**Background**

A recovery boat brings practice torpedoes back into its hold. The crew must lift each one, carry it along and across the hold, and set it on a cradle. On an ordinary hook a long load swings and strikes its neighbours. The boat needs an overhead travelling crane that holds its load steady.

**Goals**

- Payload 3 t. Lifting must stop before the load reaches 125% of that.
- Loads are 123 to 533 mm in diameter and up to 8 m long, lying along the hold. They come in lifting bands with 3.25 t shackles, slung within 60 mm of their centre of mass.
- Hook travel of at least 7.5 m along the hold and 4 m across it.
- A 533 mm load can be set down with its underside 200 mm above the floor, and carried with it at least 1.2 m above.
- A load must not pitch or swing while it is carried.
- Speeds of at least 80 mm/s along, 40 mm/s across and 25 mm/s in lifting.
- One person works it from a hand-held control.

**Constraints**

- The hold is 6,400 mm wide between steel sides that may be welded to. The deckhead is 4.4 m above the floor. The crane may take up 13 m of length.
- Whole installation at most 3,400 kg, ready to run and with its switch cabinet.
- Supply 380 V, three-phase, 50 Hz; installed power at most 13.25 kW; protection IP55.
- Salt air, wet steel, down to −30 °C. Lifting is done in sheltered water. At sea the empty crane must stay put without power.
- Four cranes a year, from a steel fabricator who also builds hydraulics. No moulds or dies for this product, and no single length of steel over 6 m.

---

## What the load asks

The payload weighs 3,000 × 9.81 = 29.4 kN. The moving tubes, fork and arms add an estimated 250 kg, so the hoist lifts 32 kN. A load slung 60 mm off centre wants to pitch with 29.4 × 0.06 = 1.77 kN m. Something other than the hook must take that moment.

With the trolley at its end of travel, one bridge wheel carries about 17.5 kN: 87% of the trolley and load (34.5 kN) on two wheels, plus a quarter of the bridge (10 kN). A load 60 mm off centre adds 0.87 × 1.77 kN m over a 1.0 m wheelbase, or 1.5 kN.

## Four choices

| Question | Chosen | Alternative | Why it loses |
|---|---|---|---|
| Hoist | Rigid hydraulic telescope | Hook on ropes | Nothing reacts the 1.77 kN m, and the load swings |
| Telescope | Two sliding tubes in a column | One tube | At 1.0 m stroke its pads stand only 270 mm apart, 1,158 mm above the fork; side forces grow over fourfold |
| Steadying | Two hinged arms that lock when raised | Beam fixed to the tube | It cannot meet a load that lies askew on its cradle |
| Travel | Ropes from winches | Two driven wheels of four | At a wet friction of 0.1 they hold only on a 3° slope |

The ropes have a price: the bridge winch, its frame and its compensators weigh about 570 kg.

## Rails on the hold's sides, bridge between

Each rail is a 200 × 76 mm channel, open inward, on ribs 980 mm apart. The 172 mm wheels run inside it with 4 mm under the upper flange, so the bridge cannot lift out. A 50 × 6 mm flat spreads the wheel load on the lower flange. Cam followers face the webs with 4 mm play a side, because rails welded into a hull are not laid exactly parallel.

Two I-girders, 300 × 150 mm, carry the trolley on their lower flanges. With a load 60 mm off centre, one takes 17.3 + 1.77/0.81 = 19.5 kN at mid-span. Over 6.11 m this gives at most 29.8 kN m, or 50 MPa, and the girder sags 5 mm. Upper rollers keep the trolley from tipping.

The trolley runs 2,270 mm to the left of the middle but only 1,780 mm to the right, where the power units stand. A 533 mm load lowered at that end passes them by 507 mm. With equal travel to both sides it would pass by 17 mm, and could crush someone there.

## A telescope that pulls its load home

One cylinder, 80 mm bore and 40 mm rod, hangs in the column and lifts by retracting, so the rod is in tension under load. Lift is 1,300 mm. The middle tube rides down for 560 mm until four screws catch it, and the inner tube runs out the other 740 mm. Fully out, 530 mm remain between the centres of the inner tube's pads and at least 680 mm between the middle tube's upper pads and the column's lowest.

A 533 mm load travels between 132 and 1,432 mm above the floor, measured under it.

## Arms that lock without power

The arms reach along the load, and their rollers stand 1,413 mm each side of the hook. Lowered, each arm can rise 10°. In the last 100 mm of lift a 15° ramp on the column pushes a roller in the arm's root outward, and the arm can no longer rise.

An off-centre load presses a tip with 1.77/1.413 = 1.25 kN. At the root roller, 80 mm above the pivot, this becomes 1.25 × 1,248/80 = 19.5 kN. Camming that home costs 19.5 × tan(15° + 8.5° friction) = 8.5 kN of lift, and a friction of 0.1 at the pads that take the push adds 2 kN.

## Force on each axis

| Axis | Needed | Available |
|---|---|---|
| Bridge | 0.9 kN rolling (2% of 44.6 kN) | 10 kN at 100 mm/s |
| Trolley | 0.7 kN rolling | 10 kN at 50 mm/s |
| Hoist | 32 + 8.5 + 2 = 42.5 kN | 3,770 mm² × 12.5 MPa = 47 kN at 33 mm/s |

Both winches use a 50 cm³ motor, a spring-applied brake and a 25:1 reducer. At 6 MPa the motor gives 38 N m; 38 × 25 × 0.9/0.084 m = 10 kN. The drum shaft then sees 840 N m, and about 1,430 when the motor's relief valves open at 10 MPa, against the reducer's 1,500. That leaves under a tenth, so their setting must be confirmed before release. The spare pull covers hose loops, skewing and the boat's list and trim; each degree of trim takes 0.8 kN on the bridge.

Two coupled cross shafts join the two bridge drums so that the bridge stays square. Each drum winds in one 8 mm rope leg and pays out the other. Spring-loaded sheaves and rope anchors take up slack.

## Pieces for four cranes a year

| Family | Material | Process | What it asks of the shape |
|---|---|---|---|
| Rails, girder flats, sliding tubes, beams, ties | S355 | Sawn, drilled | Lengths up to 6 m; each rail is two halves, butt-welded |
| Carriages, trolley plates, brackets | S355 | Laser-cut, welded | Flat plates with their holes cut in |
| Column | S355 | Two folded halves, welded | Pads stand clear of the seams |
| Drums, shaft stubs, stub axles | S355 | Turned | Weldable ends |
| Drum shafts | C45 | Turned, milled | Keyed, not welded |
| Wheels, pins | 42CrMo4 | Turned | One bearing size for all wheels and sheaves |
| Sliding pads | Phosphor bronze | Laser-cut, drilled | Flat, on stainless shims |
| Load rollers | Acetal | Turned | Tapered to the load |
| Tanks, hoods, trays | S235; hoods and level trays aluminium | Laser-cut, folded | Open sections |

Bought: motors, brakes, reducers, gear couplings, bearings, valves, pump sets, ropes and their ends, sensors.

## Oil and signals to a moving hook

Two power units stand on the floor at one side. The first feeds the bridge winch and the locks through windows in the rail ribs. The second feeds the trolley winch and the hoist through a rolling loop along the rail, and the hoist through another on the bridge. A counterbalance valve on the cylinder holds the load, and a burst valve guards the pipe to it. Two straps arch over the trolley's path; one carries two sensor leads. They are too flexible to count as bracing.

## Parking at sea

Two hydraulic rods drop into sockets on the bridge. Their tapers draw it in from up to 19 mm off, and check valves hold them. A 20 mm bar under the inner tube holds the hoist up. The trolley is lashed by hand.

## Building it on board, and reaching it later

The rails are welded in first. The telescope is built, bolted between the trolley plates, given its arms and hung in the girders; then the carriages and cage go on. The bridge runs in from one rail end and the winch frame from the other, on packers chosen to suit the gauge. Ropes, hoses and the load test come last. The column's pads unscrew from outside for a thicker shim; those at the tubes' upper ends need the tubes drawn out. One end screw holds each wheel, but to reach it the bridge must leave its rails, or the trolley its girders.

## Check against the brief

| Target | Verdict |
|---|---|
| 3 t payload | Hoist force and girders met; the rail's 9 mm flange under a 19 kN wheel has still to be worked out, then tested |
| Stop below 125% | Set at 110% by cylinder pressure; to be tested, since pad friction shifts it. Missed in the last 100 mm of lift, where the limit is 12.5 MPa so that the arms can be cammed home, and a snagged load could reach 150%. A load-measuring yoke pin must set the limit instead, with a lead run down to it; how that lead follows 1,300 mm of lift has to be worked out |
| 123 to 533 mm, up to 8 m | 533 mm met. 123 mm to be tested: the horns move in only 44 mm a side, so such a load relies on its band. If the test fails, a second set of horns, cut for thin loads, must fit the same holes. Loads under 3 m need a loose limiter. The yoke's 22 mm eyes and 20 mm plate suit the shackles' 19 mm pins and 27 mm jaws |
| Travel 7.5 × 4 m | Along, met: 8.62 m between buffers, 8.50 m between end sensors. Across, not shown: 4.05 m between buffers, but end sensors 20 mm before each buffer leave only about 4.01 m, to be measured. If it falls short, those sensors must move outward |
| Underside 200 mm to 1.2 m | Met: 132 to 1,432 mm |
| No pitch or swing | To be tested; the arms lock only with the hoist fully up. Until a sensor there reports the inner tube, since the middle one can hang, a loaded crane must travel only at creep. The cable to the bridge needs one more core for it, and the sensor's place and the way for its lead have to be worked out |
| Speeds | Missed along and across with a load, which must creep until the inner tube has its sensor, and after that whenever the arms are unlocked. Otherwise met by pump flow: 100, 50 and 33 mm/s (the bridge takes 14.2 l/min, trolley and hoist together 14.6, and each unit's two 6.3 cm³ pumps give about 17 at 1,400 rpm), except in the last 100 mm of lift, where the hoist creeps |
| One person, hand-held control | Met for the three motions: pendant on the trolley. Its six buttons leave none for the locks, which have a switch of their own in the cabinet's door |
| Hold size | Met: 6,400 mm between sides, 3,952 mm high, 11.8 m long with the arms at the far stop |
| 3,400 kg | Not shown: about 3,248 kg, plus 130 kg of oil, hoses, ropes and cabinet, is 3,378 kg. With all trays and hoods of steel it would be 3,486 kg. The hoods and level trays, 168 kg in steel, are therefore aluminium, and the trays' tabs add 2 kg: 3,486 − 168 × (1 − 2.7/7.85) + 2 = 3,378 kg. The level trays are screwed, on insulating washers, to tabs welded to their hangers, and sealant parts the hoods from the tanks' painted lids. The upright tray is steel, welded to the hold's side. The 130 kg is estimated and only 22 kg is left, also for the parts not yet in the model. Both must be worked out before release, and the winch frame lightened if they come to more; the total must then be confirmed by weighing |
| 13.25 kW | Met: four motors of 3 kW, two heaters of 0.4 kW and the 24 V, 10 A control supply make 12 + 0.8 + 0.24 = 13.04 kW. Heaters of 0.6 kW would miss it by 0.2 kW. Whether 0.4 kW will do at −30 °C is to be tested |
| IP55 | Motors met; valve solenoids, heaters, lock switches, pressure transducer, yoke pin and switch cabinet to be confirmed |
| Salt air, −30 °C | The tanks' oil is heated, and the hoist's piston seal, rod seal and wiper are rated to −45 °C. Its two O-rings must be ordered with the same rating, and the S355 with an impact grade for −30 °C, neither of which is specified yet; the rest to be tested |
| Held at sea | To be tested: locks and bar hold the bridge and hoist, but only brake and lashing hold the trolley |
| Four a year, no dies, 6 m lengths | Met: no made piece needs a die of its own, and the longest, the winch beams, are 6,000 mm |

One limit remains. With the hoist down, each degree of trim adds about 1.2 kN to a bridge wheel, and list or trim can make the middle tube hang on its pads, so a working angle must be agreed. A hung tube can drop, so a spring detent must make the inner tube draw it down; its force has to be worked out.

The model that follows does not have three things yet: the load-measuring yoke pin with its lead, the inner tube's sensor with its core, and the spring detent. All three must be in it before we release the crane for building. It also leaves out the switch cabinet, the loose limiter and the 20 mm bar, which must be drawn by then too. The second set of horns waits for its test.

design.py (build123d, millimetres) builds the pieces and their assembly, and ends with product, the parts list, where each made piece names the folder of its shop programs. Its other words: bodies: what moves as one, the first standing still; joins: how the copies of a body hold; joints: a tree, each at 0 in the pose drawn; stops: copies that meet at the end of a range; couples: gears, screws, belts and cables; followers: pushed along until they touch; springs: their two ends; cables: drawn only; order: each copy with the way it comes from, and how far; show: about six seconds of the product at work; stands: false if it is held, hung or bolted down; mounted: what a wall, door or bench holds; carries: the load of its use; yearly: how many are made in a year; spec: the ratings, loads, sizes and flows of such a product; drives: what moves each axis; tools: tool points with their payload. Part 1 of 5:

FILE: design.py
"""Marine overhead crane, 3 t: a rope-driven bridge and trolley, a hydraulic telescope and two stabiliser arms."""
import math
from collections import defaultdict
from contextlib import contextmanager

from build123d import *


# ---------------------------------------------------------------- sizes
# Heights count from the top of the rails; y on the bridge counts from its middle.
RAIL_TOP = 3600  # height over the floor of the hold
BRIDGE_Y = -830
BRIDGE_RANGE = (-3270, 5350)
TROLLEY_TRAVEL = {1: 1780, -1: 2270}  # to the right a lowered load stays 507 clear of the power units
LIFT = 1300

# Runway
RAIL_H, RAIL_W = 200, 76  # No. 20 channel with parallel flanges, GOST 8240 20P
RAIL_WALL = 9  # the web is as thick as the flanges
RAIL_HALF = 5700  # each rail is two lengths, butt-welded
RAIL_BACK, RAIL_JOINT = 3100, -20
RAIL_WEB, RAIL_MID = RAIL_BACK - RAIL_WALL, -RAIL_H / 2
TRACK, TRACK_X = (50, 6), 3053  # a flat welded onto the lower flange spreads a wheel's 17.5 kN
RAIL_BOLT = 40  # the two bolt rows, above and below the middle of the web
RIB_T, RIB_FIRST, RIB_PITCH, RIB_COUNT = 10, 5490, 980, 12
RIB_OUT, RIB_UP, RIB_DOWN, RIB_IN = 100, 130, 290, 70
RIB_WINDOW = (56, 150)  # way for hoses and cables
SPLICE = (300, 160, 10)
WELD_GAP = 0.3
STOP_BASE, STOP_HOLES = (135, 140, 15), (55, 110)
STOP_T, STOP_H, STOP_DROP, STOP_GUSSET = 20, 90, 25, (105, 100, 10)
BUFFER_D, BUFFER_L = 80, 80
RAIL_BUFFER_X, TROLLEY_BUFFER_Y = 2890, 300
LOCK_X, LOCK_SHELF_Z, LOCK_SHELF_T, LOCK_SHELF_W, LOCK_BOLT = 2970, 100, 12, 140, 33
LOCK_ROD, LOCK_TIP_Z, LOCK_STROKE, LOCK_H = 30, 57, 60, 240
LOCK_BORE, LOCK_PISTON, LOCK_BLOCK, LOCK_PORTS, LOCK_SWITCH, TEE = 50, 120, 56, (60, 110), (36, 160), (17, 24)
SOCKET_D, SOCKET_TOP, SOCKET_BORE = 64, 45, 34
LOCK_TIP, SOCKET_MOUTH = (18, 12), (56, 20)  # diameter and length of the two tapers, which draw the bridge in from 19 off
SENSOR_D, SENSOR_L, SENSOR_GAP = 18, 60, 6
RAIL_SENSOR_D = 30  # its range covers the bridge's side play and the tolerance of the rails' gauge
SENSOR_NUT = {SENSOR_D: (24, 4), RAIL_SENSOR_D: (36, 5)}  # across flats, and thickness
SENSOR_PLATE, SENSOR_X, SENSOR_Z = (50, 50, 8), 3034, 25
CAM_L, CAM_H, OVERRUN = 200, 45, 60  # a cam on each carriage covers an end sensor from 60 before the buffer on
FAR_SENSOR_Y, NEAR_SENSOR_Y = BRIDGE_Y + BRIDGE_RANGE[1] - OVERRUN + CAM_L / 2, BRIDGE_Y + BRIDGE_RANGE[0] + OVERRUN - CAM_L / 2
PARK_SENSOR_Y = BRIDGE_Y + CAM_L / 2  # the cam's edge reaches it when the sockets stand under the locks
RAIL_SENSORS = [(1, NEAR_SENSOR_Y), (1, PARK_SENSOR_Y), (1, 2000), (1, FAR_SENSOR_Y), (-1, 2100)]  # side, y; two mark preset places

# Ropes and winches; a winch has its drum at the origin and its shaft along x
ROPE_D, PITCH_D = 8, 168
DRUM_D, DRUM_BORE, DRUM_L = 166, 140, 250
DRUM_RIM = (166.6, 2)  # the turning cut runs out at one end
GROOVE_LEAD, GROOVE_DEPTH, GROOVE_FLOOR, GROOVE_ANGLE = 9, 3, 4.8, 60  # a flat-bottomed groove
DRUM_FLANGE_D, DRUM_FLANGE_T, DRUM_HUB_D, DRUM_HUB_L = 200, 12, 85, 80
CLAMP_X, ROPE_START = 117, 108  # rope clamps and first groove
DRUM_END = DRUM_L / 2 + DRUM_FLANGE_T
SHAFT_D, SHAFT_BACK, SHAFT_OUT = 50, 212, 302
KEY_W, KEY_H, KEY_L, LONG_KEY_L, KEY_DEPTH, KEY_END = 14, 9, 80, 110, 5.5, 44  # DIN 6885 A; the long key carries a reducer's 840 N m at 100 MPa
KEYWAY_TOP, HUB_BORE = 28.8, SHAFT_D + 0.04
CHEEK_T, CHEEK_GAP, CHEEK_W, CHEEK_HOLE = 15, 5, 270, 75
CHEEK_X = DRUM_END + CHEEK_GAP + CHEEK_T / 2
AXIS_HEIGHT, BASE_T = 148, 12
KEEPER_D, KEEPER_R = 16, 113  # 5 over the drum's flanges, so no rope climbs out
UCF_SIDE, UCF_BOLT, UCF_FLANGE, UCF_L, UCF_RING, UCF_SCREW = 143, 55.5, 16, 54.6, 63, 46  # UCF210
UCF_HOLE, UCF_THREAD, UCF_PITCH = 16, 14, 2  # its holes take M14 bolts, with the coarse thread
COUPLING_D, COUPLING_T, COUPLING_SLEEVE, COUPLING_HUB, COUPLING_L, COUPLING_PCD, COUPLING_SCREW = 152, 14, (100, 52), 80, 85, 128, 70
STUB_L, DRIVE_STUB_L, STUB_IN, CROSS_D, CROSS_WALL = 230, 350, 60, 60, 6
GEAR_RATIO, GEAR_W, GEAR_R, GEAR_CENTRES, GEAR_NOSE, TORQUE_ARM = 25, 90, 102, 110, 68, 135  # ratio and inside
GEAR_HUB_D, GEAR_HUB_L, GEAR_LUG_T = 70, 120, 20
BRAKE_D, BRAKE_L = 130, 80
MOTOR_D, MOTOR_L, MOTOR_FLANGE, MOTOR_PORT_Y = 84, 145, 16, 65
SAE_PILOT, SAE_BOLT, SAE_SHAFT = 82.55, 53.2, 25  # SAE A two-bolt face
POST_W, POST_T = 50, 20
WINCH_Y, WINCH_Z, DRUM_X, GEAR_X, MID_COUPLING_X, MID_CHEEK_X = 5460, 40, 2812, 2287, -150, -50
GEAR_CHEEK_X = 2358  # a bearing beside the reducer takes the reaction of its torque arm
BEAM_H, BEAM_W, BEAM_WALL, BEAM_L, BEAM_Y = 180, 70, 7, 6000, (5250, 5675)
WINCH_FOOT, WINCH_FOOT_Y, WINCH_BOLT_Y = (340, 160, 20), 5500, 110
PACKER_H, PACKER_T = 150, 5  # chosen on board, from 1 to 10 thick, to suit the rails' gauge
BASE_IN = {"right": 2290, "left": 2600}

# Compensator: sheave at the origin, its axle along z, the ropes pull toward +x
SHEAVE_D, SHEAVE_Y, TROLLEY_SHEAVE_X = 184, -5020, -2750
SLIDE_T, SLIDE_H, SLIDE_Z, SLIDE_BACK, SLIDE_BLOCK = 10, 70, 29, 150, 20
SIDE_T, SIDE_H, SIDE_Z, SIDE_BACK, SIDE_FRONT = 8, 90, 40, 190, 135
FRONT_T, BACK_T, ABUTMENT_W = 15, 20, 110
SLIDE_RANGE, STOP_SCREW_L = (-26, 2), 130  # the spring takes up slack; under load the slide stands on its stop screws
SPRING_D, SPRING_WIRE, SPRING_COILS, SPRING_FITTED, SPRING_FREE = 80, 14, 6, 140, 172  # 227 N/mm, 3.6 kN in the rope
CUP_T, TIE_ROD_L = 12, 290
ANCHOR_BASE, ANCHOR_Y, ANCHOR_PITCH, ANCHOR_T = (180, 160, 15), -5460, 60, 20
RIGGING_L, JAW_W, JAW_GAP, ROPE_PIN = 215, 32, 16, 12
RIGGING_D, CARTRIDGE_D = 22, 44  # the legs that have no sheave end in a spring cartridge

# Wheels: all wheels and sheaves share one bearing, SL04 5006
BEARING_BORE, BEARING_D, BEARING_W, WHEEL_W = 30, 55, 34, 44
BEARING_SEAT, BEARING_PLAY = BEARING_D - 0.04, 0.03  # the turning ring is pressed in, the standing one slides on
BRIDGE_WHEEL_D, TROLLEY_WHEEL_D = 172, 100  # the upper flange, 4 over the wheel, keeps the bridge from lifting
AXLE_D, AXLE_SHANK, AXLE_NECK, AXLE_COLLAR = 50, 122, 8, 38
END_WASHER_T = 8
GUIDE_D, GUIDE_W, GUIDE_STUD, GUIDE_STUD_L = 40, 20, 18, 36.5  # cam follower KR40, M18 x 1.5
GUIDE_LUG_T, GUIDE_LUG_W, GUIDE_PLAY, GAUGE_PLAY = 20, 50, 1, 4  # a side: the trolley's, and the bridge's on rails whose gauge is laid to 5

# Bridge
GIRDER_Y, GIRDER_H, GIRDER_W, GIRDER_FLANGE, GIRDER_WEB, GIRDER_HALF = 435, 300, 150, 12, 8, 2890
GIRDER_END_T, GIRDER_BOLT_Y, GIRDER_BOLT_Z = 12, 45, 108
WEB_FACE = GIRDER_Y - GIRDER_WEB / 2
CARRIAGE_IN, CARRIAGE_OUT, CARRIAGE_HALF = GIRDER_HALF + GIRDER_END_T, 3012, 570
INNER_T, OUTER_T, DECK_T, DECK_INSET, CARRIAGE_END_T = 15, 8, 8, 6, 10
SENSOR_FACE_X = CARRIAGE_OUT + SENSOR_GAP
ROPE_X, ROPE_Z, ROPE_EYE_Y = CARRIAGE_IN + INNER_T / 2, WINCH_Z - PITCH_D / 2, 615
ROPE_EYE_R, ROPE_LUG_WELD, ROPE_LUG_TAPER = 22, 50, 20
LEG_X = {1: CARRIAGE_IN - ROPE_EYE_R, -1: ROPE_X}  # the far leg ends in line with the groove that it has reached at the far stop, the near leg with its sheave
WHEEL_Y, WHEEL_X, WHEEL_Z = 500, 3055, RAIL_WALL + TRACK[1] - RAIL_H + BRIDGE_WHEEL_D / 2
GUIDE_Y, GUIDE_Z = 370, -80
STRAP_X, STRAP_W, STRAP_T, STRAP_R, STRAP_BOLT = 780, 130, 6, 14, (482, 40)
STRAP_LINE = [(-508, 3), (-432, 3), (-405, 160), (-345, 214), (345, 214), (405, 160), (432, 3), (508, 3)]
EDGE_CLIP_Z, EDGE_LANES = 130, (6, 12)  # three clips hold two leads along the right strap's edge
TROLLEY_STOP_Z = -160
GIRDER_SENSOR_Z = -205  # a lower wheel covers an end sensor from 20 before the buffer on
GIRDER_SENSORS = (-2505, -2060, -1190, 1740, 2015)  # the three between the ends mark preset places
CABLE_CLIPS, CLIP_Y, CLIP_SCREW = (-2000, 600, 2165, 2325), 400, 52
DUCT_H, DUCT_W, DUCT_WALL, DUCT_X, DUCT_Z = 50, 25, 3, (-2410, 2110), -165  # it ends short of the right trolley stop's bolts
CLEAT, CLEAT_FIRST, CLEAT_PITCH, CLEAT_COUNT = (60, 40, 4), -2372, 955, 5
TRAY_L, TRAY_W, TRAY_H, TRAY_T, TRAY_R, TRAY_Z = 2490, 200, 60, 2, 3, -700
TWIN_CLAMPS, TWIN_X, TWIN_LANE = [150 + 1120 * k for k in range(3)], 60, 14  # pairs of twin clamps along a tray
TRAY_LINE = [(1 - TRAY_W / 2, TRAY_H), (1 - TRAY_W / 2, 1), (TRAY_W / 2 - 1, 1), (TRAY_W / 2 - 1, TRAY_H)]
BRIDGE_TRAY_X, BRIDGE_TRAY_Y, LONG_TRAY_X, LONG_TRAY_Y = -2606, -405, 3040, 4400
HANGER_T, HANGER_W, HANGERS, BRACE_RUN, BRACE_EYE = 6, 36, (-2400, -1200, 0, 1200, 2340), 300, 56
TRAY_TAB, TRAY_SCREW, TRAY_WASHER = (190, 30, 6), 86, (14, 1.5)  # insulating washers part the aluminium trays from their steel hangers
HANGER_TOP = TRAY_Z - TRAY_WASHER[1] - TRAY_TAB[2]
TRAY_SEATS = [(LONG_TRAY_Y - RIB_FIRST + k * RIB_PITCH + (RIB_T + HANGER_T) / 2) % TRAY_L for k in range(2, RIB_COUNT, 2)] + [(x - BRIDGE_TRAY_X) % TRAY_L for x in HANGERS]  # all trays are cut alike
CARRIER_T, CARRIER_R, CARRIER_Z, CARRIER_Y = 6, 14, -475, (-760, -330)
CARRIER_LINE = [(LONG_TRAY_X - 98, DECK_INSET - GIRDER_H), (LONG_TRAY_X - 98, CARRIER_Z - 3), (LONG_TRAY_X + 72, CARRIER_Z - 3)]
CAGE_X, CAGE_W, CAGE_Y, CAGE_FLOOR_Z, CAGE_FLOOR_T = 2650, 450, (-745, 470), -660, 6
CAGE_POST, CAGE_WALL, CAGE_HEAD_T, CAGE_BEAM_H, CAGE_SIDE_T = 50, 4, 10, 40, 10
TROLLEY_DRUM = (2660, -180, -500)

# Trolley
PLATE_X, PLATE_T, PLATE_HALF, PLATE_TOP, PLATE_HOLE = 220, 20, 345, 20, (130, 150, -140)
ROLLER_Y, ROLLER_Z = 403, (GIRDER_FLANGE - GIRDER_H + TROLLEY_WHEEL_D / 2, -64)
TROLLEY_GUIDE_Z = -145
SEAT, SEAT_BOLT = (70, 220, 15), (23, 80)
TIE_W, TIE_H, TIE_Y, TIE_Z, TIE_BOLT = 40, 60, 141, -270, 15
ROPE_PLATE_T, ROPE_EYES = 15, (-160, 30)
TROLLEY_ROPE_Y, TROLLEY_ROPE_Z = -(TIE_Y + TIE_W / 2 + ROPE_PLATE_T / 2), TROLLEY_DRUM[2] + PITCH_D / 2

# Telescope
COLUMN, COLUMN_T, COLUMN_R, COLUMN_TOP, COLUMN_FOOT = 240, 8, 18, 150, -1455
COLUMN_MID = (COLUMN - COLUMN_T) / 2
COLUMN_LINE = [(-COLUMN_MID, 0), (-COLUMN_MID, COLUMN_MID), (COLUMN_MID, COLUMN_MID), (COLUMN_MID, 0)]
NOTCH_W, NOTCH_TOP, WINDOW = 134, -1280, (60, 50, 85)
RAMP_T, RAMP_FOOT, RAMP_DEPTH, RAMP_ANGLE = 20, -1403, 16, 15  # cams an arm home from its full swing, which takes the stop roller 13.7 inward
RAMP_CLEAR = 100  # the hoist's drop at which the arms are free
TOP_SENSOR = (70, -105)  # in the far wall; the middle tube covers it in the last 100 of the lift
HEAD_OUT, HEAD_T, GUSSET_Y, GUSSET_T, HEAD_PIN_Z, HEAD_PIN_D = 262, 12, 110, 10, 95, 45
HEAD_Z = PLATE_TOP + SEAT[2]
HEAD_SHIM = (55, 2.5)  # DIN 988, its thickness chosen to suit the welded column
DOUBLER, EAR, EAR_Y = (180, 190, 8), (60, 110, 10), 45
MIDDLE, MIDDLE_WALL, MIDDLE_FOOT, MIDDLE_STROKE = 200, 8, -1370, 560
INNER, INNER_WALL, INNER_FOOT, TUBE_TOP, TUBE_R = 160, 12, -1450, -5, 20
PAD_W, PAD_H, PAD_T, PAD_SCREW, SHIM_T = 100, 80, 10, 30, 1.5
PAD_SUNK = 2  # the screws' heads lie this far under an upper pad's sliding face
NARROW_PAD_W, NARROW_PAD_Y, NARROW_PAD_SCREW = 40, 38, 20  # on the column's two seamed faces the pads stand in pairs, 18 clear of the weld
SIDE_PAD_H, SIDE_PAD_SCREWS = 160, (64, 28, -65)
TOP_PAD_Z, MIDDLE_PAD_Z, FACE_PAD_Z, SIDE_PAD_Z = -50, -1320, -1107, -1290
CATCH_D = 10  # four stop screws catch the middle tube by its narrow pads
CATCH_Z = TOP_PAD_Z - PAD_H / 2 - MIDDLE_STROKE - CATCH_D / 2

# Hoist cylinder, fork and yoke
BORE, BARREL_D, ROD_D, ROD_L = 80, 95, 40, 1400
CAP_TOP, CAP_FOOT, PISTON_TOP, PISTON_L, PISTON_SOCKET, CAP_PORT_Z = 135, 35, 25, 50, 12, 55
GLAND_TOP = PISTON_TOP - PISTON_L - LIFT
RING_D, RING_L, RING_TOP, RING_SOCKET, RING_PCD, RING_PORT, GLAND_T = 124, 75, GLAND_TOP + 25, 15, 104, 30, 20
RING_BORE, RING_RELIEF, RING_LEAD, SEAL_LEAD = 84, 42, 4, 15  # the seals pass the port untouched, and are led in at 15 degrees
ROD_LEAD, ROD_LEAD_ANGLE = 2.5, 30  # ISO 5597 lead-in at both ends of the rod
ROD_TOP = PISTON_TOP - PISTON_L + PISTON_SOCKET
PIPE_D, PIPE_XY, PIPE_CLAMPS = 10, 54, (-400, -860)
PORT = 14  # DIN 3852 ports M14 x 1.5, for taper studs that seal in the thread
FORK_Z, PIN_D, EYE_W, EYE_D = -1478, 25, 31, 60  # rod end ISO 12240-4, series K
FORK_W, FORK_T, FORK_DROP, FORK_END = 64, 50, 77, 27
YOKE_T, YOKE_W, YOKE_R, YOKE_SLOPE, YOKE_DROP = 20, 248, 28, 34, 52
YOKE_EYE, YOKE_EYE_ANGLE, YOKE_RIM, SADDLE_R = 22, 19, 27, 267  # eyes for EN 13889 shackles of 3.25 t: pin 19, jaw 27
FORK_GAP, YOKE_GAP, JAW_DEPTH, JAW_R, SLOT_DEPTH = EYE_W + 2, YOKE_T + 1, 34, 8, FORK_END + YOKE_R + 3
FOOT_LUG_W, FOOT_LUG_T = 68, 10

# Arms: the origin is the pivot, y runs along the tube
PIVOT_Y, PIVOT_Z, ARM_SLOPE, ARM_SWING = 165, -1420, 2.7, 10
BRACKET, BRACKET_BOLT, LUG_T, BUSH_D = (96, 80, 15), (20, 20), 15, 32
ARM_W, ARM_H, ARM_WALL, ARM_HEEL, ARM_TIP, ARM_CAP_T = 100, 60, 4, 45, 1300, 10
ROOT_T, ROOT_TOP, ROOT_BACK, ROOT_FRONT, ROOT_END, HOOD_T = 8, 104, -16, 295, 505, 6
ROOT_W = ARM_W + 2 * ROOT_T
STOP_ROLLER_D, STOP_ROLLER, SMALL_PIN = 40, (-16.2, 79.3), 16
LIMITER_PIN = (270, -55)
HORN_Y, HORN_PLATE, HORN_TOP, HORN_T = 1190, (305, 198, 12), 64, 15
HORN_HOLES, HORN_HOLE_Z = (70, 92, 114, 136), 44
HORN_SEATS, HORN_SEAT_Z = (81, 103, 125), -110  # a flush M12 screw takes each horn's moment
LOAD_ROLLER, LOAD_ROLLER_D, LOAD_ROLLER_W, TIP_LUG_W = (1255, -125), (76, 64), 40, 64

# Power units and junction boxes
HULL_X, UNIT_BACK, UNIT_Y = RAIL_BACK + RIB_OUT, 325, (-5460, -4490)  # the units stand at the side of the hold, with 224 between their hoods
RISER_Y, RISER_FOOT = sum(UNIT_Y) / 2, 800
RISER_LINE = [(x, min(y, 52)) for x, y in TRAY_LINE]  # of steel, and 8 clear of the aluminium tray that it passes
TANK_L, TANK_T, TANK_R, TANK_TOP, TANK_END_T = 660, 4, 6, 200, 6
TANK_LINE = [(-258, TANK_TOP), (-258, 32), (258, 32), (258, TANK_TOP)]
LID, RIM_T, RIM_OPENING = (740, 620, 12), 10, (640, 490)
GASKET_T, GASKET_GAP = 2.5, 2  # squeezed by a fifth
LID_TOP = TANK_TOP + RIM_T + GASKET_GAP + LID[2]
LID_BOLTS = [(x, y) for x in (-352, 352) for y in (-150, 150)] + [(x, y) for x in (-290, 0, 290) for y in (-288, 288)]
PUMPS, PUMP_BOLT, VALVE_AT, HAND_PUMP_AT, FILTER_AT, HEATER_AT, BOX_AT = [(-175, -120), (175, -120)], 76, (195, 130), (-10, 195), (0, 50), (0, -215), (-205, 140)
VALVE_PORTS = (-45, -15, 15, 45)  # A and B of the first valve, then of the second
HEATER_D, HEATER_L, HEATER_Z, HEATER_NECK, HEATER_TOP = 40, 500, 62, 24, 30  # it lies 90 under the oil's level, and gives 0.6 W/cm2
HOUSING_T, HOUSING_R, HOUSING_TOP, HOUSING_LIP = 3, 4, 760, 45
HOUSING_X, HOUSING_Y = LID[0] / 2 + HOUSING_T / 2, LID[1] / 2 + HOUSING_T / 2 + 0.5
HOUSING_LINE = [(HOUSING_LIP - HOUSING_X, HOUSING_Y), (-HOUSING_X, HOUSING_Y), (-HOUSING_X, -HOUSING_Y), (HOUSING_X, -HOUSING_Y), (HOUSING_X, HOUSING_Y), (HOUSING_X - HOUSING_LIP, HOUSING_Y)]
HOUSING_SCREW_Y, PANEL_SCREWS = 220, [(x, z) for x in (-341, 341) for z in (280, 700)]
BUTTON_AT, INLET_AT, ROOF_OPENING = (-120, 240), (-290, 230), (140, 70, 20)  # in the roof
EARTH_AT = (-315, 230)
HOSE_D, TRUNK_D, CONTROL_D, LEAD_D, SIGNAL_D = 14, 12, 10, 7, 5
BOX, BOX_WALL, BOX_LID_T, BOX_EAR, GLAND_X, GLAND_Z = (200, 130, 60), 3, 6, 110, [26 * k - 65 for k in range(6)], 22
TRUNK_IN, TRUNK_OUT, STOP_GLAND = (0, -1), (5, -1), (3, 1)  # number and side of a gland
SENSOR_GLANDS = [(k, 1) for k in (0, 1, 2, 4, 5)] + [(k, -1) for k in (1, 2, 3, 4)]
GLANDS = {TRUNK_IN: TRUNK_D, TRUNK_OUT: TRUNK_D, STOP_GLAND: CONTROL_D} | {gland: SIGNAL_D for gland in SENSOR_GLANDS}
BOARD, BOARD_HOLE, BOARD_Z, PLUG_INSET = (170, 84, 1.6), (70, 16), 12, 9
PENDANT_X, PENDANT_Z, PENDANT = 112, -1570, (70, 60, 240)  # at the column's foot, 2030 over the floor
HOLDER_W, HOLDER_T, HOLDER_FRONT, HOLDER_SCREWS = 80, 3, 130, [(-26, 150), (-26, 190)]

# ISO metric fasteners. d: pitch, across flats, bolt head, nut, thin nut, clearance hole; 14, 18, 24 and 30 are fine threads
METRIC = {3: (0.5, 5.5, 2, 2.4, 1.8, 3.4), 4: (0.7, 7, 2.8, 3.2, 2.2, 4.5), 5: (0.8, 8, 3.5, 4.7, 2.7, 5.5), 6: (1, 10, 4, 5.2, 3.2, 6.6),
          8: (1.25, 13, 5.3, 6.8, 4, 9), 10: (1.5, 16, 6.4, 8.4, 5, 11), 12: (1.75, 18, 7.5, 10.8, 6, 13.5), 14: (1.5, 21, 8.8, 12.8, 7, 15.5),
          16: (2, 24, 10, 14.8, 8, 17.5), 18: (1, 27, 11.5, 15.8, 9, 20), 20: (2.5, 30, 12.5, 18, 10, 22), 24: (2, 36, 15, 21.5, 12, 26), 30: (1.5, 46, 18.7, 25.6, 15, 33)}
PITCH, FLATS, HEAD, NUT, THIN_NUT, CLEAR = ({d: row[i] for d, row in METRIC.items()} for i in range(6))
CIRCLIP = {16: (15.2, 1, 22), 25: (23.9, 1.2, 32), 30: (28.6, 1.5, 38), 45: (42.5, 1.75, 54)}  # DIN 471: groove, thickness, outside
PIN_HEAD, PIN_PLAY, PIN_FLOAT = 5, 0.08, 3  # the float allows for stock, welding and paint

X, Y, Z = Vector(1, 0, 0), Vector(0, 1, 0), Vector(0, 0, 1)
SIDES = (1, -1)


# ---------------------------------------------------------------- features
def corners(a, b, x=0, y=0):
    return [(x + i * a, y + k * b) for i in SIDES for k in SIDES]


def polar(r, degrees):
    return r * math.cos(math.radians(degrees)), r * math.sin(math.radians(degrees))


def mirrored(half):
    """A symmetric outline from its right half."""
    return [*half, *[(-x, y) for x, y in reversed(half)]]


def outline(points, mode=Mode.ADD):
    turn = sum(a[0] * b[1] - b[0] * a[1] for a, b in zip(points, [*points[1:], points[0]]))
    Polygon(*(points if turn > 0 else points[::-1]), align=None, mode=mode)


def patch(x0, x1, y0, y1, r=0, mode=Mode.ADD):
    with Locations(((x0 + x1) / 2, (y0 + y1) / 2)):
        if r:
            RectangleRounded(abs(x1 - x0), abs(y1 - y0), r, mode=mode)
        else:
            Rectangle(abs(x1 - x0), abs(y1 - y0), mode=mode)


def discs(d, points=((0, 0),), mode=Mode.ADD):
    with Locations(*points):
        Circle(d / 2, mode=mode)


def holes(d, points=((0, 0),)):
    discs(d, points, Mode.SUBTRACT)


def round_off(sketch, r, points):
    fillet([sketch.vertices().sort_by_distance((*p, 0))[0] for p in points], r)


def plate(t):
    """Extrudes the sketch to a plate about its middle plane."""
    extrude(amount=t / 2, both=True)


def block(x0, x1, y0, y1, z0, z1, mode=Mode.ADD):
    with Locations(((x0 + x1) / 2, (y0 + y1) / 2, (z0 + z1) / 2)):
        Box(abs(x1 - x0), abs(y1 - y0), abs(z1 - z0), mode=mode)


def boss(d, z0, z1, at=(0, 0), mode=Mode.ADD):
    with Locations((*at, (z0 + z1) / 2)):
        Cylinder(d / 2, abs(z1 - z0), mode=mode)


def bore(d, z0, z1, at=(0, 0)):
    boss(d, z0, z1, at, Mode.SUBTRACT)


def stub(d, start, way, length, mode=Mode.ADD):
    with Locations(Plane(start, z_dir=way)):
        Cylinder(d / 2, length, align=(Align.CENTER, Align.CENTER, Align.MIN), mode=mode)


def drill(d, start, way, depth):
    stub(d, start, way, depth, Mode.SUBTRACT)


def cone(d0, d1, start, way, length, mode=Mode.SUBTRACT):
    with Locations(Plane(start, z_dir=way)):
        Cone(d0 / 2, d1 / 2, length, align=(Align.CENTER, Align.CENTER, Align.MIN), mode=mode)


def blind(d, start, way, depth):
    """A drilled hole that ends in the drill's point."""
    drill(d, start, way, depth)
    cone(d, 0, Vector(start) + way * depth, way, d / 2 / math.tan(math.radians(59)))


def core_size(d):
    return round(d - PITCH[d] + 0.001, 1)


def tapped(d, start, way, depth):
    """A blind thread, with three pitches of core hole under it."""
    blind(core_size(d), start, way, depth + 3 * PITCH[d])
    drill(d, start, way, depth)


def countersink(d, start, way, sunk=0):
    """For an ISO 10642 head, which lies that much under the face."""
    top = 2.24 * d + 2 * sunk
    cone(top, CLEAR[d], start, way, (top - CLEAR[d]) / 2)


def groove(d0, d1, z0, z1):
    with Locations((0, 0, z0)):
        add(Solid.make_cylinder(d1 / 2, z1 - z0) - Solid.make_cylinder(d0 / 2, z1 - z0), mode=Mode.SUBTRACT)


def lead_in(part, size, *rims):
    """Chamfers the round edges (diameter, z)."""
    circles = part.edges().filter_by(GeomType.CIRCLE)
    chamfer([e for e in circles for d, z in rims if abs(e.radius - d / 2) < 1e-3 and (e.arc_center - Vector(0, 0, z)).length < 1e-3], size)


def hexagon(flats, z0, z1, mode=Mode.ADD):
    extrude(Pos(0, 0, z0) * Face(Wire.make_polygon([polar(flats / math.sqrt(3), 60 * k) for k in range(6)])), z1 - z0, dir=Z, mode=mode)


def keyway(z0, z1):
    block(0, KEYWAY_TOP, -KEY_W / 2, KEY_W / 2, z0, z1, Mode.SUBTRACT)


def keyseat(z, length):
    """A DIN 6885 seat on the +x side of a winch shaft."""
    with BuildSketch(Plane((SHAFT_D / 2 - KEY_DEPTH, 0, z), x_dir=Z, z_dir=X)) as seat:
        SlotOverall(length, KEY_W)
    extrude(seat.sketch, KEY_H, mode=Mode.SUBTRACT)


def folded(line, t, r):
    """The section of sheet t thick that is bent along this centre line, r inside."""
    points = [Vector(p) for p in line]
    ways = [(b - a).normalized() for a, b in zip(points, points[1:])]
    pairs = list(zip([ways[0], *ways], [*ways, ways[-1]]))
    sides = [[p + Z.cross(a + b) * (s * t / 2 / (1 + a.dot(b))) for p, (a, b) in zip(points, pairs)] for s in SIDES]
    with BuildSketch() as section:
        outline([(p.X, p.Y) for p in sides[0] + sides[1][::-1]])
        for s, side in zip(SIDES, sides):
            for p, (a, b) in list(zip(side, pairs))[1:-1]:
                round_off(section, r if s * a.cross(b).Z > 0 else r + t, [(p.X, p.Y)])
    return section.sketch


def channel(w, h, wall):
    with BuildSketch() as section:
        patch(-w / 2, w / 2, 0, h)
        patch(wall - w / 2, w / 2 - wall, wall, h, mode=Mode.SUBTRACT)
    return section.sketch


def hollow(w, h, wall, r):
    with BuildSketch() as section:
        RectangleRounded(w, h, r)
        RectangleRounded(w - 2 * wall, h - 2 * wall, r - wall, mode=Mode.SUBTRACT)
    return section.sketch


def flat_plate(w, h, t, *patterns, r=0):
    """A rectangular plate with hole patterns (diameter, points)."""
    with BuildPart() as p:
        with BuildSketch():
            patch(-w / 2, w / 2, -h / 2, h / 2, r)
            for d, points in patterns:
                holes(d, points)
        plate(t)
    return p.part


def sleeve(d, hole, length, edge=0.5):
    with BuildPart() as p:
        boss(d, 0, length)
        bore(hole, 0, length)
        if edge:
            lead_in(p, edge, (d, 0), (d, length), (hole, 0), (hole, length))
    return p.part


def pin(d, grip, play=PIN_PLAY, knob=0):
    """A headed pin, its shank toward -z, with a DIN 471 groove past the grip."""
    root, thick, outside = CIRCLIP[d]
    end = -grip - PIN_FLOAT - thick - 5
    with BuildPart() as p:
        boss(d - play, end, 0)
        boss(outside, 0, PIN_HEAD + knob)
        lead_in(p, 1, (d - play, end), (outside, PIN_HEAD + knob))
        groove(root, d, -grip - PIN_FLOAT - thick - 0.1, -grip - PIN_FLOAT)
        if knob:
            groove(d - 2, outside + 1, PIN_HEAD, knob - 5)
    return p.part


# ---------------------------------------------------------------- runway
FAR_STOP_Y = BRIDGE_Y + BRIDGE_RANGE[1] + CARRIAGE_HALF + CARRIAGE_END_T + BUFFER_L
NEAR_STOP_Y = BRIDGE_Y + BRIDGE_RANGE[0] - CARRIAGE_HALF - CARRIAGE_END_T - BUFFER_L
TROLLEY_STOP_X = {s: TROLLEY_TRAVEL[s] + PLATE_X + PLATE_T / 2 + BUFFER_L for s in SIDES}
RAIL_STOP_ARM = RAIL_WEB - STOP_BASE[2] - RAIL_BUFFER_X
TROLLEY_STOP_ARM = WEB_FACE - STOP_BASE[2] - TROLLEY_BUFFER_Y
STOP_BOLTS = [(x, s * RAIL_BOLT) for x in STOP_HOLES for s in SIDES]
ANCHOR_BOLTS = [(k * ANCHOR_PITCH, s * RAIL_BOLT) for k in (-1, 0, 1) for s in SIDES]
WINCH_BOLTS = corners(WINCH_BOLT_Y, RAIL_BOLT)
BASE_END = RAIL_WEB - PACKER_T - WINCH_FOOT[2]


def rail_length(rows):
    with BuildPart() as p:
        extrude(channel(RAIL_H, RAIL_W, RAIL_WALL), RAIL_HALF)
        for d, z in rows:
            for s in SIDES:
                drill(CLEAR[d], (s * RAIL_BOLT, 0, z), Y, RAIL_WALL)
    return p.part


def make_far_rail():
    return rail_length([(12, FAR_STOP_Y + h - RAIL_JOINT) for h in STOP_HOLES] + [(16, WINCH_FOOT_Y + s * WINCH_BOLT_Y - RAIL_JOINT) for s in SIDES])


def make_near_rail():
    places = [NEAR_STOP_Y - h for h in STOP_HOLES] + [ANCHOR_Y + k * ANCHOR_PITCH for k in (-1, 0, 1)]
    return rail_length([(12, y - RAIL_JOINT + RAIL_HALF) for y in places])


def make_rail_track():
    return flat_plate(RAIL_HALF, *TRACK)


def make_splice_plate():
    return flat_plate(*SPLICE, r=20)


def make_rail_rib():
    top = [(-RIB_IN, 40), (-55, RIB_UP), (15, RIB_UP), (RIB_OUT, 0), (RIB_OUT, -RIB_DOWN), (-20, -RIB_DOWN), (-RIB_IN, -230)]
    with BuildPart() as p:
        with BuildSketch() as s:
            outline(top)
            round_off(s, 25, top[1:4])
            patch(-RIB_IN - 1, 0, -RAIL_H - WELD_GAP, WELD_GAP, mode=Mode.SUBTRACT)
            with Locations((RIB_OUT / 2, RAIL_MID)):
                RectangleRounded(*RIB_WINDOW, 12, mode=Mode.SUBTRACT)
        plate(RIB_T)
    return p.part


def make_long_tray_hanger():
    wall, top = LONG_TRAY_X + TRAY_W / 2 - RAIL_BACK + 2, 60 - RIB_DOWN
    shape = [(wall, top), (RIB_OUT - 10, top), (RIB_OUT - 10, HANGER_TOP - HANGER_W), (wall - TRAY_W, HANGER_TOP - HANGER_W / 2), (wall - TRAY_W, HANGER_TOP), (wall, HANGER_TOP)]
    with BuildPart() as p:
        with BuildSketch() as s:
            outline(shape)
            round_off(s, 20, shape[2:3])
        plate(HANGER_T)
    return p.part


def make_tray():
    with BuildPart() as p:
        extrude(folded(TRAY_LINE, TRAY_T, TRAY_R), TRAY_L)
        for x, z in [(TWIN_X, z) for z in TWIN_CLAMPS] + [(TRAY_SCREW, z) for z in TRAY_SEATS]:  # the holes that stay free drain the tray
            for s in SIDES:
                drill(CLEAR[8], (s * x, 0, z), Y, TRAY_T)
    return p.part


def make_riser():
    with BuildPart() as p:
        extrude(folded(RISER_LINE, TRAY_T, TRAY_R), TRAY_L)
    return p.part


def make_tray_tab():
    """Welded along a hanger's upper edge; the screws end inside it."""
    return flat_plate(*TRAY_TAB, (6, beside((0, 0), TRAY_SCREW)))


def make_tray_washer():
    return sleeve(TRAY_WASHER[0], CLEAR[6], TRAY_WASHER[1], 0)


def make_stop_base():
    with BuildPart() as p:
        with BuildSketch():
            patch(-5, STOP_BASE[0] - 5, -STOP_BASE[1] / 2, STOP_BASE[1] / 2, 5)
            holes(12, STOP_BOLTS)
        plate(STOP_BASE[2])
    return p.part


def stop_arm(reach):
    with BuildPart() as p:
        with BuildSketch() as s:
            patch(0, reach + STOP_H / 2, -STOP_H / 2, STOP_H / 2)
            round_off(s, 20, [(reach + STOP_H / 2, k * STOP_H / 2) for k in SIDES])
            holes(12, [(reach, 0)])
        plate(STOP_T)
    return p.part


def make_rail_stop():
    return stop_arm(RAIL_STOP_ARM)


def make_trolley_stop():
    return stop_arm(TROLLEY_STOP_ARM)


def make_stop_gusset():
    along, out, t = STOP_GUSSET
    with BuildPart() as p:
        with BuildSketch():
            outline([(0, 0), (along, 0), (along, 8), (8, out), (0, out)])
        plate(t)
    return p.part


def make_lock_shelf():
    with BuildPart() as p:
        with BuildSketch():
            patch(-45, RAIL_BACK - LOCK_X, -LOCK_SHELF_W / 2, LOCK_SHELF_W / 2, 8)
            holes(LOCK_ROD + 12)
            holes(10, corners(LOCK_BOLT, LOCK_BOLT))
        plate(LOCK_SHELF_T)
    return p.part


def make_lock_gusset():
    with BuildPart() as p:
        with BuildSketch():
            outline([(-RIB_IN, 0), (-5, 0), (-5, LOCK_SHELF_Z), (-150, LOCK_SHELF_Z), (-150, LOCK_SHELF_Z - 12), (-RIB_IN, SOCKET_TOP + 5)])
        plate(RIB_T)
    return p.part


def make_lock_socket():
    """It is welded on board, with its lock's rod in it."""
    top, (mouth, deep) = SOCKET_TOP + DECK_INSET, SOCKET_MOUTH
    with BuildPart() as p:
        boss(SOCKET_D, 0, top)
        bore(SOCKET_BORE, 0, top)
        cone(mouth, SOCKET_BORE, (0, 0, top), -Z, deep)
        lead_in(p, 1, (SOCKET_D, top))
    return p.part


def make_sensor_plate():
    return flat_plate(*SENSOR_PLATE, (RAIL_SENSOR_D, [(0, 0)]))


# ---------------------------------------------------------------- winches
def make_winch_beam():
    with BuildPart() as p:
        extrude(channel(BEAM_H, BEAM_W, BEAM_WALL), BEAM_L)
    return p.part


def winch_base(inner):
    with BuildPart() as p:
        with BuildSketch():
            patch(inner, BEAM_L / 2 + 10, BEAM_Y[0] + 10 - WINCH_Y, BEAM_Y[1] - 10 - WINCH_Y)
            patch(BEAM_L / 2, BASE_END, WINCH_FOOT_Y - WINCH_FOOT[0] / 2 + 10 - WINCH_Y, BEAM_Y[1] - 10 - WINCH_Y)
        plate(BASE_T)
    return p.part


def make_right_winch_base():
    return winch_base(BASE_IN["right"])


def make_left_winch_base():
    return winch_base(BASE_IN["left"])


def make_middle_winch_base():
    return flat_plate(100, BEAM_Y[1] - BEAM_Y[0] - 20, BASE_T, r=8)


def make_winch_foot():
    return flat_plate(*WINCH_FOOT, (16, WINCH_BOLTS), r=8)


def make_winch_packer():
    return flat_plate(WINCH_FOOT[0], PACKER_H, PACKER_T, (CLEAR[16], WINCH_BOLTS), r=8)


KEEPERS = [polar(KEEPER_R, a) for a in (0, 90, 180)]


def make_winch_cheek():
    with BuildPart() as p:
        with BuildSketch():
            discs(CHEEK_W)
            patch(-CHEEK_W / 2, CHEEK_W / 2, -AXIS_HEIGHT, 0)
            holes(CHEEK_HOLE)
            holes(UCF_THREAD, corners(UCF_BOLT, UCF_BOLT))
            holes(CLEAR[8], KEEPERS)
        plate(CHEEK_T)
    return p.part


def make_middle_cheek():
    foot, half = 100, 80
    shape = mirrored([(foot, -AXIS_HEIGHT), (foot, 20 - AXIS_HEIGHT), (half, 0), (half, half)])
    with BuildPart() as p:
        with BuildSketch() as s:
            outline(shape)
            round_off(s, 12, shape[3:5])
            holes(CHEEK_HOLE)
            patch(-CHEEK_HOLE / 2, CHEEK_HOLE / 2, 0, half + 1, mode=Mode.SUBTRACT)
            holes(UCF_THREAD, corners(UCF_BOLT, UCF_BOLT))
        plate(CHEEK_T)
    return p.part


def make_torque_post():
    with BuildPart() as p:
        with BuildSketch():
            discs(POST_W)
            patch(-POST_W / 2, POST_W / 2, -AXIS_HEIGHT, 0)
            holes(16)
        plate(POST_T)
    return p.part


CLAMPS = (CLAMP_X, CLAMP_X - GROOVE_LEAD / 4)  # two for each rope end, a quarter turn apart


def drum_barrel(hand):
    root, top = DRUM_D / 2 - GROOVE_DEPTH, DRUM_D / 2 + 0.5
    mouth = GROOVE_FLOOR / 2 + (top - root) * math.tan(math.radians(GROOVE_ANGLE / 2))
    section = Face(Wire.make_polygon([(root, 0, -GROOVE_FLOOR / 2), (top, 0, -mouth), (top, 0, mouth), (root, 0, GROOVE_FLOOR / 2)]))
    turn = Solid.sweep(section, Edge.make_helix(GROOVE_LEAD, GROOVE_LEAD, root, lefthand=hand < 0), is_frenet=True)
    count = math.ceil(DRUM_L / 2 / GROOVE_LEAD) + 1
    with BuildPart() as p:
        with Locations(Rot(0, 0, 90)):
            boss(DRUM_D, -DRUM_L / 2, DRUM_L / 2)
        cone(DRUM_RIM[0], DRUM_D, (0, 0, -DRUM_L / 2), Z, DRUM_RIM[1], Mode.ADD)
        bore(DRUM_BORE, -DRUM_L / 2, DRUM_L / 2)
        for k in range(-count, count):
            add(Pos(0, 0, k * GROOVE_LEAD) * turn, mode=Mode.SUBTRACT, clean=False)
        for s in SIDES:
            for z, way in zip(CLAMPS, (X, Y * -s * hand)):
                drill(8, way * (DRUM_D / 2 + 1) + Z * s * z, -way, 20)
    return p.part


def make_right_hand_drum():
    return drum_barrel(1)


def make_left_hand_drum():
    return drum_barrel(-1)


def make_drum_end():
    spigot = DRUM_BORE - 0.2
    with BuildPart() as p:
        boss(DRUM_FLANGE_D, 0, DRUM_FLANGE_T)
        boss(spigot, DRUM_FLANGE_T, DRUM_FLANGE_T + 10)
        boss(DRUM_HUB_D, 0, DRUM_HUB_L)
        bore(HUB_BORE, 0, DRUM_HUB_L)
        lead_in(p, 1, (DRUM_FLANGE_D, 0), (DRUM_FLANGE_D, DRUM_FLANGE_T), (spigot, DRUM_FLANGE_T + 10), (DRUM_HUB_D, DRUM_HUB_L), (HUB_BORE, 0), (HUB_BORE, DRUM_HUB_L))
        keyway(0, DRUM_HUB_L)
    return p.part


TROLLEY_GEAR_X, POST_X = -SHAFT_BACK - 2 - GEAR_HUB_L / 2, (GEAR_W + POST_T) / 2  # the post stands on a reducer's bearing side
HUB_KEYS, END_KEY = [(s * (DRUM_END - DRUM_HUB_L / 2), KEY_L) for s in SIDES], (KEY_END, KEY_L)  # place and length
DRUM_KEYS = [*HUB_KEYS, (KEY_END - SHAFT_OUT, KEY_L)]
TROLLEY_KEYS = [*HUB_KEYS, (TROLLEY_GEAR_X, LONG_KEY_L)]
DRIVE_KEYS = [END_KEY, (DRUM_X - SHAFT_OUT - GEAR_X, LONG_KEY_L)]
STUB_SPIGOT = CROSS_D - 2 * CROSS_WALL - 0.3


def keyed_shaft(z0, z1, keys, spigot=SHAFT_D):
    with BuildPart() as p:
        boss(SHAFT_D, z0, z1 - STUB_IN)
        boss(spigot, z1 - STUB_IN, z1)
        lead_in(p, 1, (SHAFT_D, z0), (spigot, z1))
        for key in keys:
            keyseat(*key)
    return p.part


def make_drum_shaft():
    return keyed_shaft(0.5 - SHAFT_OUT, SHAFT_BACK, DRUM_KEYS)


def make_trolley_shaft():
    return keyed_shaft(TROLLEY_GEAR_X - GEAR_HUB_L / 2, SHAFT_BACK, TROLLEY_KEYS)


def make_shaft_stub():
    return keyed_shaft(0.5, STUB_L, [END_KEY], STUB_SPIGOT)


def make_drive_stub():
    return keyed_shaft(0.5, DRIVE_STUB_L, DRIVE_KEYS, STUB_SPIGOT)


LEFT_TUBE_L = MID_COUPLING_X + DRUM_X - SHAFT_OUT - 2 * (STUB_L - STUB_IN)
RIGHT_TUBE_L = DRUM_X - SHAFT_OUT - MID_COUPLING_X - STUB_L - DRIVE_STUB_L + 2 * STUB_IN


def make_left_cross_shaft():
    return sleeve(CROSS_D, CROSS_D - 2 * CROSS_WALL, LEFT_TUBE_L, 0)


def make_right_cross_shaft():
    return sleeve(CROSS_D, CROSS_D - 2 * CROSS_WALL, RIGHT_TUBE_L, 0)


def make_drum_spacer():
    return sleeve(UCF_RING, SHAFT_D + 0.5, CHEEK_GAP + CHEEK_T)


KEEPER_L = 2 * CHEEK_X - CHEEK_T


def make_rope_keeper():
    with BuildPart() as p:
        boss(KEEPER_D, -KEEPER_L / 2, KEEPER_L / 2)
        for s in SIDES:
            tapped(8, (0, 0, s * KEEPER_L / 2), Z * -s, 18)
    return p.part


# ---------------------------------------------------------------- wheels and compensators
def wheel_hub(p, d):
    """A wheel d across, with the bearing's seat, its shoulder and a DIN 472 groove."""
    boss(d, -WHEEL_W / 2, WHEEL_W / 2)
    bore(BEARING_D - 6, -WHEEL_W / 2, 0)
    bore(BEARING_SEAT, -BEARING_W / 2, WHEEL_W / 2)
    lead_in(p, 2, (d, -WHEEL_W / 2), (d, WHEEL_W / 2))
    lead_in(p, 0.5, (BEARING_SEAT, WHEEL_W / 2), (BEARING_D - 6, -WHEEL_W / 2))
    bore(BEARING_D + 3, BEARING_W / 2, BEARING_W / 2 + 2.15)


def make_bridge_wheel():
    with BuildPart() as p:
        wheel_hub(p, BRIDGE_WHEEL_D)
    return p.part


def make_trolley_wheel():
    with BuildPart() as p:
        wheel_hub(p, TROLLEY_WHEEL_D)
    return p.part


SHEAVE_GROOVE_R, SHEAVE_FLARE = 4.3, 22.5


def make_sheave():
    centre = (PITCH_D - ROPE_D) / 2 + SHEAVE_GROOVE_R
    back, side = polar(SHEAVE_GROOVE_R, 90 - SHEAVE_FLARE)
    top = SHEAVE_D / 2 + 1
    mouth = side + (top - centre + back) * math.tan(math.radians(SHEAVE_FLARE))
    with BuildPart() as p:
        wheel_hub(p, SHEAVE_D)
        with BuildSketch(Plane.XZ):
            with BuildLine():
                ThreePointArc((centre - back, -side), (centre - SHEAVE_GROOVE_R, 0), (centre - back, side))
                Polyline((centre - back, side), (top, mouth), (top, -mouth), (centre - back, -side))
            make_face()
        revolve(axis=Axis.Z, mode=Mode.SUBTRACT)
    return p.part


def make_stub_axle():
    """The origin is the middle of the bearing."""
    neck, tip = -BEARING_W / 2 - AXLE_NECK, BEARING_W / 2 - 0.2
    with BuildPart() as p:
        boss(AXLE_D, neck - AXLE_SHANK, neck)
        boss(AXLE_COLLAR, neck, -BEARING_W / 2)
        boss(BEARING_BORE - BEARING_PLAY, neck, tip)
        lead_in(p, 1, (AXLE_D, neck - AXLE_SHANK), (AXLE_D, neck), (BEARING_BORE - BEARING_PLAY, tip))
        tapped(10, (0, 0, tip), -Z, 22)
    return p.part


def make_end_washer():
    with BuildPart() as p:
        with BuildSketch():
            discs(AXLE_COLLAR)
            holes(CLEAR[10])
        plate(END_WASHER_T)
        countersink(10, (0, 0, END_WASHER_T / 2), -Z)
    return p.part


def guide_lug(reach):
    with BuildPart() as p:
        with BuildSketch():
            outline([(-reach, -GUIDE_LUG_W / 2), (0, -17), (0, 17), (-reach, GUIDE_LUG_W / 2)])
            discs(34)
            holes(GUIDE_STUD)
        plate(GUIDE_LUG_T)
    return p.part


GUIDE_X = RAIL_WEB - GAUGE_PLAY - GUIDE_D / 2
TROLLEY_GUIDE_Y = WEB_FACE - GUIDE_PLAY - GUIDE_D / 2


def make_bridge_guide_lug():
    return guide_lug(GUIDE_X - CARRIAGE_OUT)


def make_trolley_guide_lug():
    return guide_lug(TROLLEY_GUIDE_Y - PLATE_HALF)


SIDE_W = 2 * SIDE_Z + SIDE_T
SLACK_SENSOR_X = -SLIDE_BACK - 20  # the slide covers it when the rope goes slack


def make_compensator_side():
    with BuildPart() as p:
        with BuildSketch():
            patch(-SIDE_BACK, SIDE_FRONT, -SIDE_H / 2, SIDE_H / 2)
            with Locations(((SLIDE_RANGE[0] + 20) / 2, 0)):
                SlotOverall(20 - SLIDE_RANGE[0] + BEARING_BORE, BEARING_BORE + 0.4, mode=Mode.SUBTRACT)
            holes(SENSOR_D, [(SLACK_SENSOR_X, 0)])
        plate(SIDE_T)
    return p.part


def make_compensator_front():
    return flat_plate(SIDE_W + 16, SIDE_H, FRONT_T, (10, [(s * SLIDE_Z, 0) for s in SIDES]), r=5)


ANCHOR_TOP = RAIL_MID + ANCHOR_BASE[1] / 2 - 5


def compensator_back(reach):
    """The spring's abutment; it reaches that far toward what carries it."""
    half = ABUTMENT_W / 2
    with BuildPart() as p:
        with BuildSketch() as s:
            patch(-half, half, -reach, half)
            round_off(s, 10, [(-half, half), (half, half)])
            holes(CLEAR[20] - 1)
        plate(BACK_T)
    return p.part


def make_rail_abutment():
    return compensator_back(WINCH_Z - ANCHOR_TOP)


def make_bridge_abutment():
    return compensator_back(DECK_INSET - GIRDER_H - TROLLEY_DRUM[2])


def make_abutment_rib():
    """It is welded to the carriage's lower deck, and up most of the height of its inner plate."""
    back, foot, low, deck = TROLLEY_SHEAVE_X - SIDE_BACK - 2, TROLLEY_DRUM[2] - 40, -GIRDER_H, DECK_INSET - GIRDER_H
    outer, inner, ear_top, ear_w = OUTER_T + WELD_GAP - CARRIAGE_OUT, -CARRIAGE_IN - INNER_T - WELD_GAP, -30, 90
    with BuildPart() as p:
        with BuildSketch():
            outline([(-CARRIAGE_OUT, low), (outer, low), (outer, deck), (inner, deck), (inner, low), (-CARRIAGE_IN, low), (-CARRIAGE_IN, ear_top), (10 - CARRIAGE_IN, ear_top),
                     (ear_w - CARRIAGE_IN, low), (back, foot + 70), (back, foot), (back - 35, foot)])
        plate(RIB_T)
    return p.part

def make_anchor_base():
    return flat_plate(*ANCHOR_BASE, (CLEAR[12], ANCHOR_BOLTS), r=8)


def make_anchor_arm():
    front, web, half = SHEAVE_Y - SIDE_BACK + 15, RAIL_WEB - ANCHOR_BASE[2], ANCHOR_BASE[0] / 2 - 8
    shape = [(web, ANCHOR_Y - half), (web, ANCHOR_Y + half), (ROPE_X + 65, front), (ROPE_X - 65, front), (ROPE_X - 65, front - 60), (web - 70, ANCHOR_Y - half)]
    with BuildPart() as p:
        with BuildSketch():
            outline([(x - web, y - ANCHOR_Y) for x, y in shape])
        plate(ANCHOR_T)
    return p.part


def make_slide_cheek():
    with BuildPart() as p:
        with BuildSketch():
            patch(-SLIDE_BACK, SLIDE_H / 2, -SLIDE_H / 2, SLIDE_H / 2, 4)
            holes(BEARING_BORE + 0.3)
        plate(SLIDE_T)
    return p.part


def make_slide_block():
    return flat_plate(2 * SLIDE_Z - SLIDE_T, SLIDE_H - 14, SLIDE_BLOCK, (20, [(0, 0)]))


def make_sheave_spacer():
    return sleeve(AXLE_COLLAR, BEARING_BORE + 0.3, SLIDE_Z - SLIDE_T / 2 - BEARING_W / 2 - 0.1)


def make_sheave_axle():
    return pin(BEARING_BORE, SIDE_W, BEARING_PLAY)


def make_compensator_spring():
    return sleeve(SPRING_D, SPRING_D - 2 * SPRING_WIRE, SPRING_FITTED, 0)


def make_spring_cup():
    spigot = SPRING_D - 2 * SPRING_WIRE - 2
    with BuildPart() as p:
        boss(SPRING_D + 4, 0, CUP_T)
        boss(spigot, 0, CUP_T + 12)
        bore(CLEAR[20] - 1, 0, CUP_T + 12)
        lead_in(p, 1, (SPRING_D + 4, 0), (SPRING_D + 4, CUP_T), (spigot, CUP_T + 12))
    return p.part


# ---------------------------------------------------------------- bridge
GIRDER_BOLTS = [(s * GIRDER_BOLT_Y, k * GIRDER_BOLT_Z) for s in SIDES for k in (-1, 0, 1)]
CLEATS = [CLEAT_FIRST + k * CLEAT_PITCH for k in range(CLEAT_COUNT)]
CLEAT_SCREWS = [(s * (CLEAT[0] / 2 - 12), s * 10) for s in SIDES]
CAGE_POSTS = [CAGE_X + s * (CAGE_W - CAGE_POST) / 2 for s in SIDES]
CAGE_POST_L = -GIRDER_H - CAGE_HEAD_T - CAGE_FLOOR_Z
CAGE_BOLTS = [(s * 19, 50) for s in SIDES]
DECK_W = CARRIAGE_OUT - OUTER_T - CARRIAGE_IN - INNER_T


def flat_bar(w, t, length, *patterns):
    """Sawn flat along x about the origin, with hole patterns (diameter, points)."""
    return flat_plate(length, w, t, *patterns)


def girder_web(*patterns):
    stops = [(s * (TROLLEY_STOP_X[s] + x), TROLLEY_STOP_Z + GIRDER_H / 2 + z) for s in SIDES for x, z in STOP_BOLTS]
    return flat_bar(GIRDER_H - 2 * GIRDER_FLANGE, GIRDER_WEB, 2 * GIRDER_HALF, (CLEAR[12], stops), *patterns)


def make_near_web():
    return girder_web((6, [(x + a, DUCT_Z + GIRDER_H / 2 + b) for x in CLEATS for a, b in CLEAT_SCREWS]))


def make_far_web():
    return girder_web((SENSOR_D, [(x, GIRDER_SENSOR_Z + GIRDER_H / 2) for x in GIRDER_SENSORS]))


STRAP_HOLES = [(s * STRAP_X + k * STRAP_BOLT[1], STRAP_BOLT[0] - GIRDER_Y) for s in SIDES for k in SIDES]


def make_near_top_flange():
    return flat_bar(GIRDER_W, GIRDER_FLANGE, 2 * GIRDER_HALF, (10, STRAP_HOLES))


def make_far_top_flange():
    return flat_bar(GIRDER_W, GIRDER_FLANGE, 2 * GIRDER_HALF, (10, STRAP_HOLES), (6, [(x, CLIP_Y + CLIP_SCREW - GIRDER_Y) for x in CABLE_CLIPS]))


def make_bottom_flange():
    return flat_bar(GIRDER_W, GIRDER_FLANGE, 2 * GIRDER_HALF, (12, [(x + a, b) for x in CAGE_POSTS for a, b in CAGE_BOLTS]))


def make_girder_end():
    return flat_plate(GIRDER_W, GIRDER_H, GIRDER_END_T, (CLEAR[12], GIRDER_BOLTS))


def make_carriage_inner_plate():
    with BuildPart() as p:
        with BuildSketch():
            patch(-CARRIAGE_HALF, CARRIAGE_HALF, -GIRDER_H, 0)
            with Locations((-ROPE_EYE_Y / 2, ROPE_Z)):
                SlotCenterToCenter(ROPE_EYE_Y, 2 * ROPE_EYE_R)
            holes(ROPE_PIN + 1, [(-ROPE_EYE_Y, ROPE_Z)])
            holes(AXLE_D + 0.4, [(s * WHEEL_Y, WHEEL_Z) for s in SIDES])
            holes(12, [(s * GIRDER_Y + y, z - GIRDER_H / 2) for s in SIDES for y, z in GIRDER_BOLTS])
        plate(INNER_T)
    return p.part


def make_rope_lug():
    """The origin is its eye; it lies flat, so that the rope's anchor swivels toward the drum's groove."""
    root = CARRIAGE_HALF - ROPE_LUG_WELD - ROPE_EYE_Y
    x, y = polar(ROPE_EYE_R, 180 + ROPE_LUG_TAPER)
    with BuildPart() as p:
        with BuildSketch():
            discs(2 * ROPE_EYE_R)
            outline([(ROPE_EYE_R, 0), (ROPE_EYE_R, root), (x + (y - root) * math.tan(math.radians(ROPE_LUG_TAPER)), root), (x, y)])
            holes(ROPE_PIN + 1)
        plate(ROPE_PLATE_T)
    return p.part


def make_carriage_outer_plate():
    with BuildPart() as p:
        with BuildSketch():
            patch(-CARRIAGE_HALF, CARRIAGE_HALF, -GIRDER_H, 0)
            patch(-CAM_L / 2, CAM_L / 2, -CAM_H, CAM_H, 5)
            holes(AXLE_D + 0.4, [(s * WHEEL_Y, WHEEL_Z) for s in SIDES])
        plate(OUTER_T)
    return p.part


def make_carriage_deck():
    return flat_plate(2 * CARRIAGE_HALF, DECK_W, DECK_T, (12, [(0, 0)]))  # vent and drain
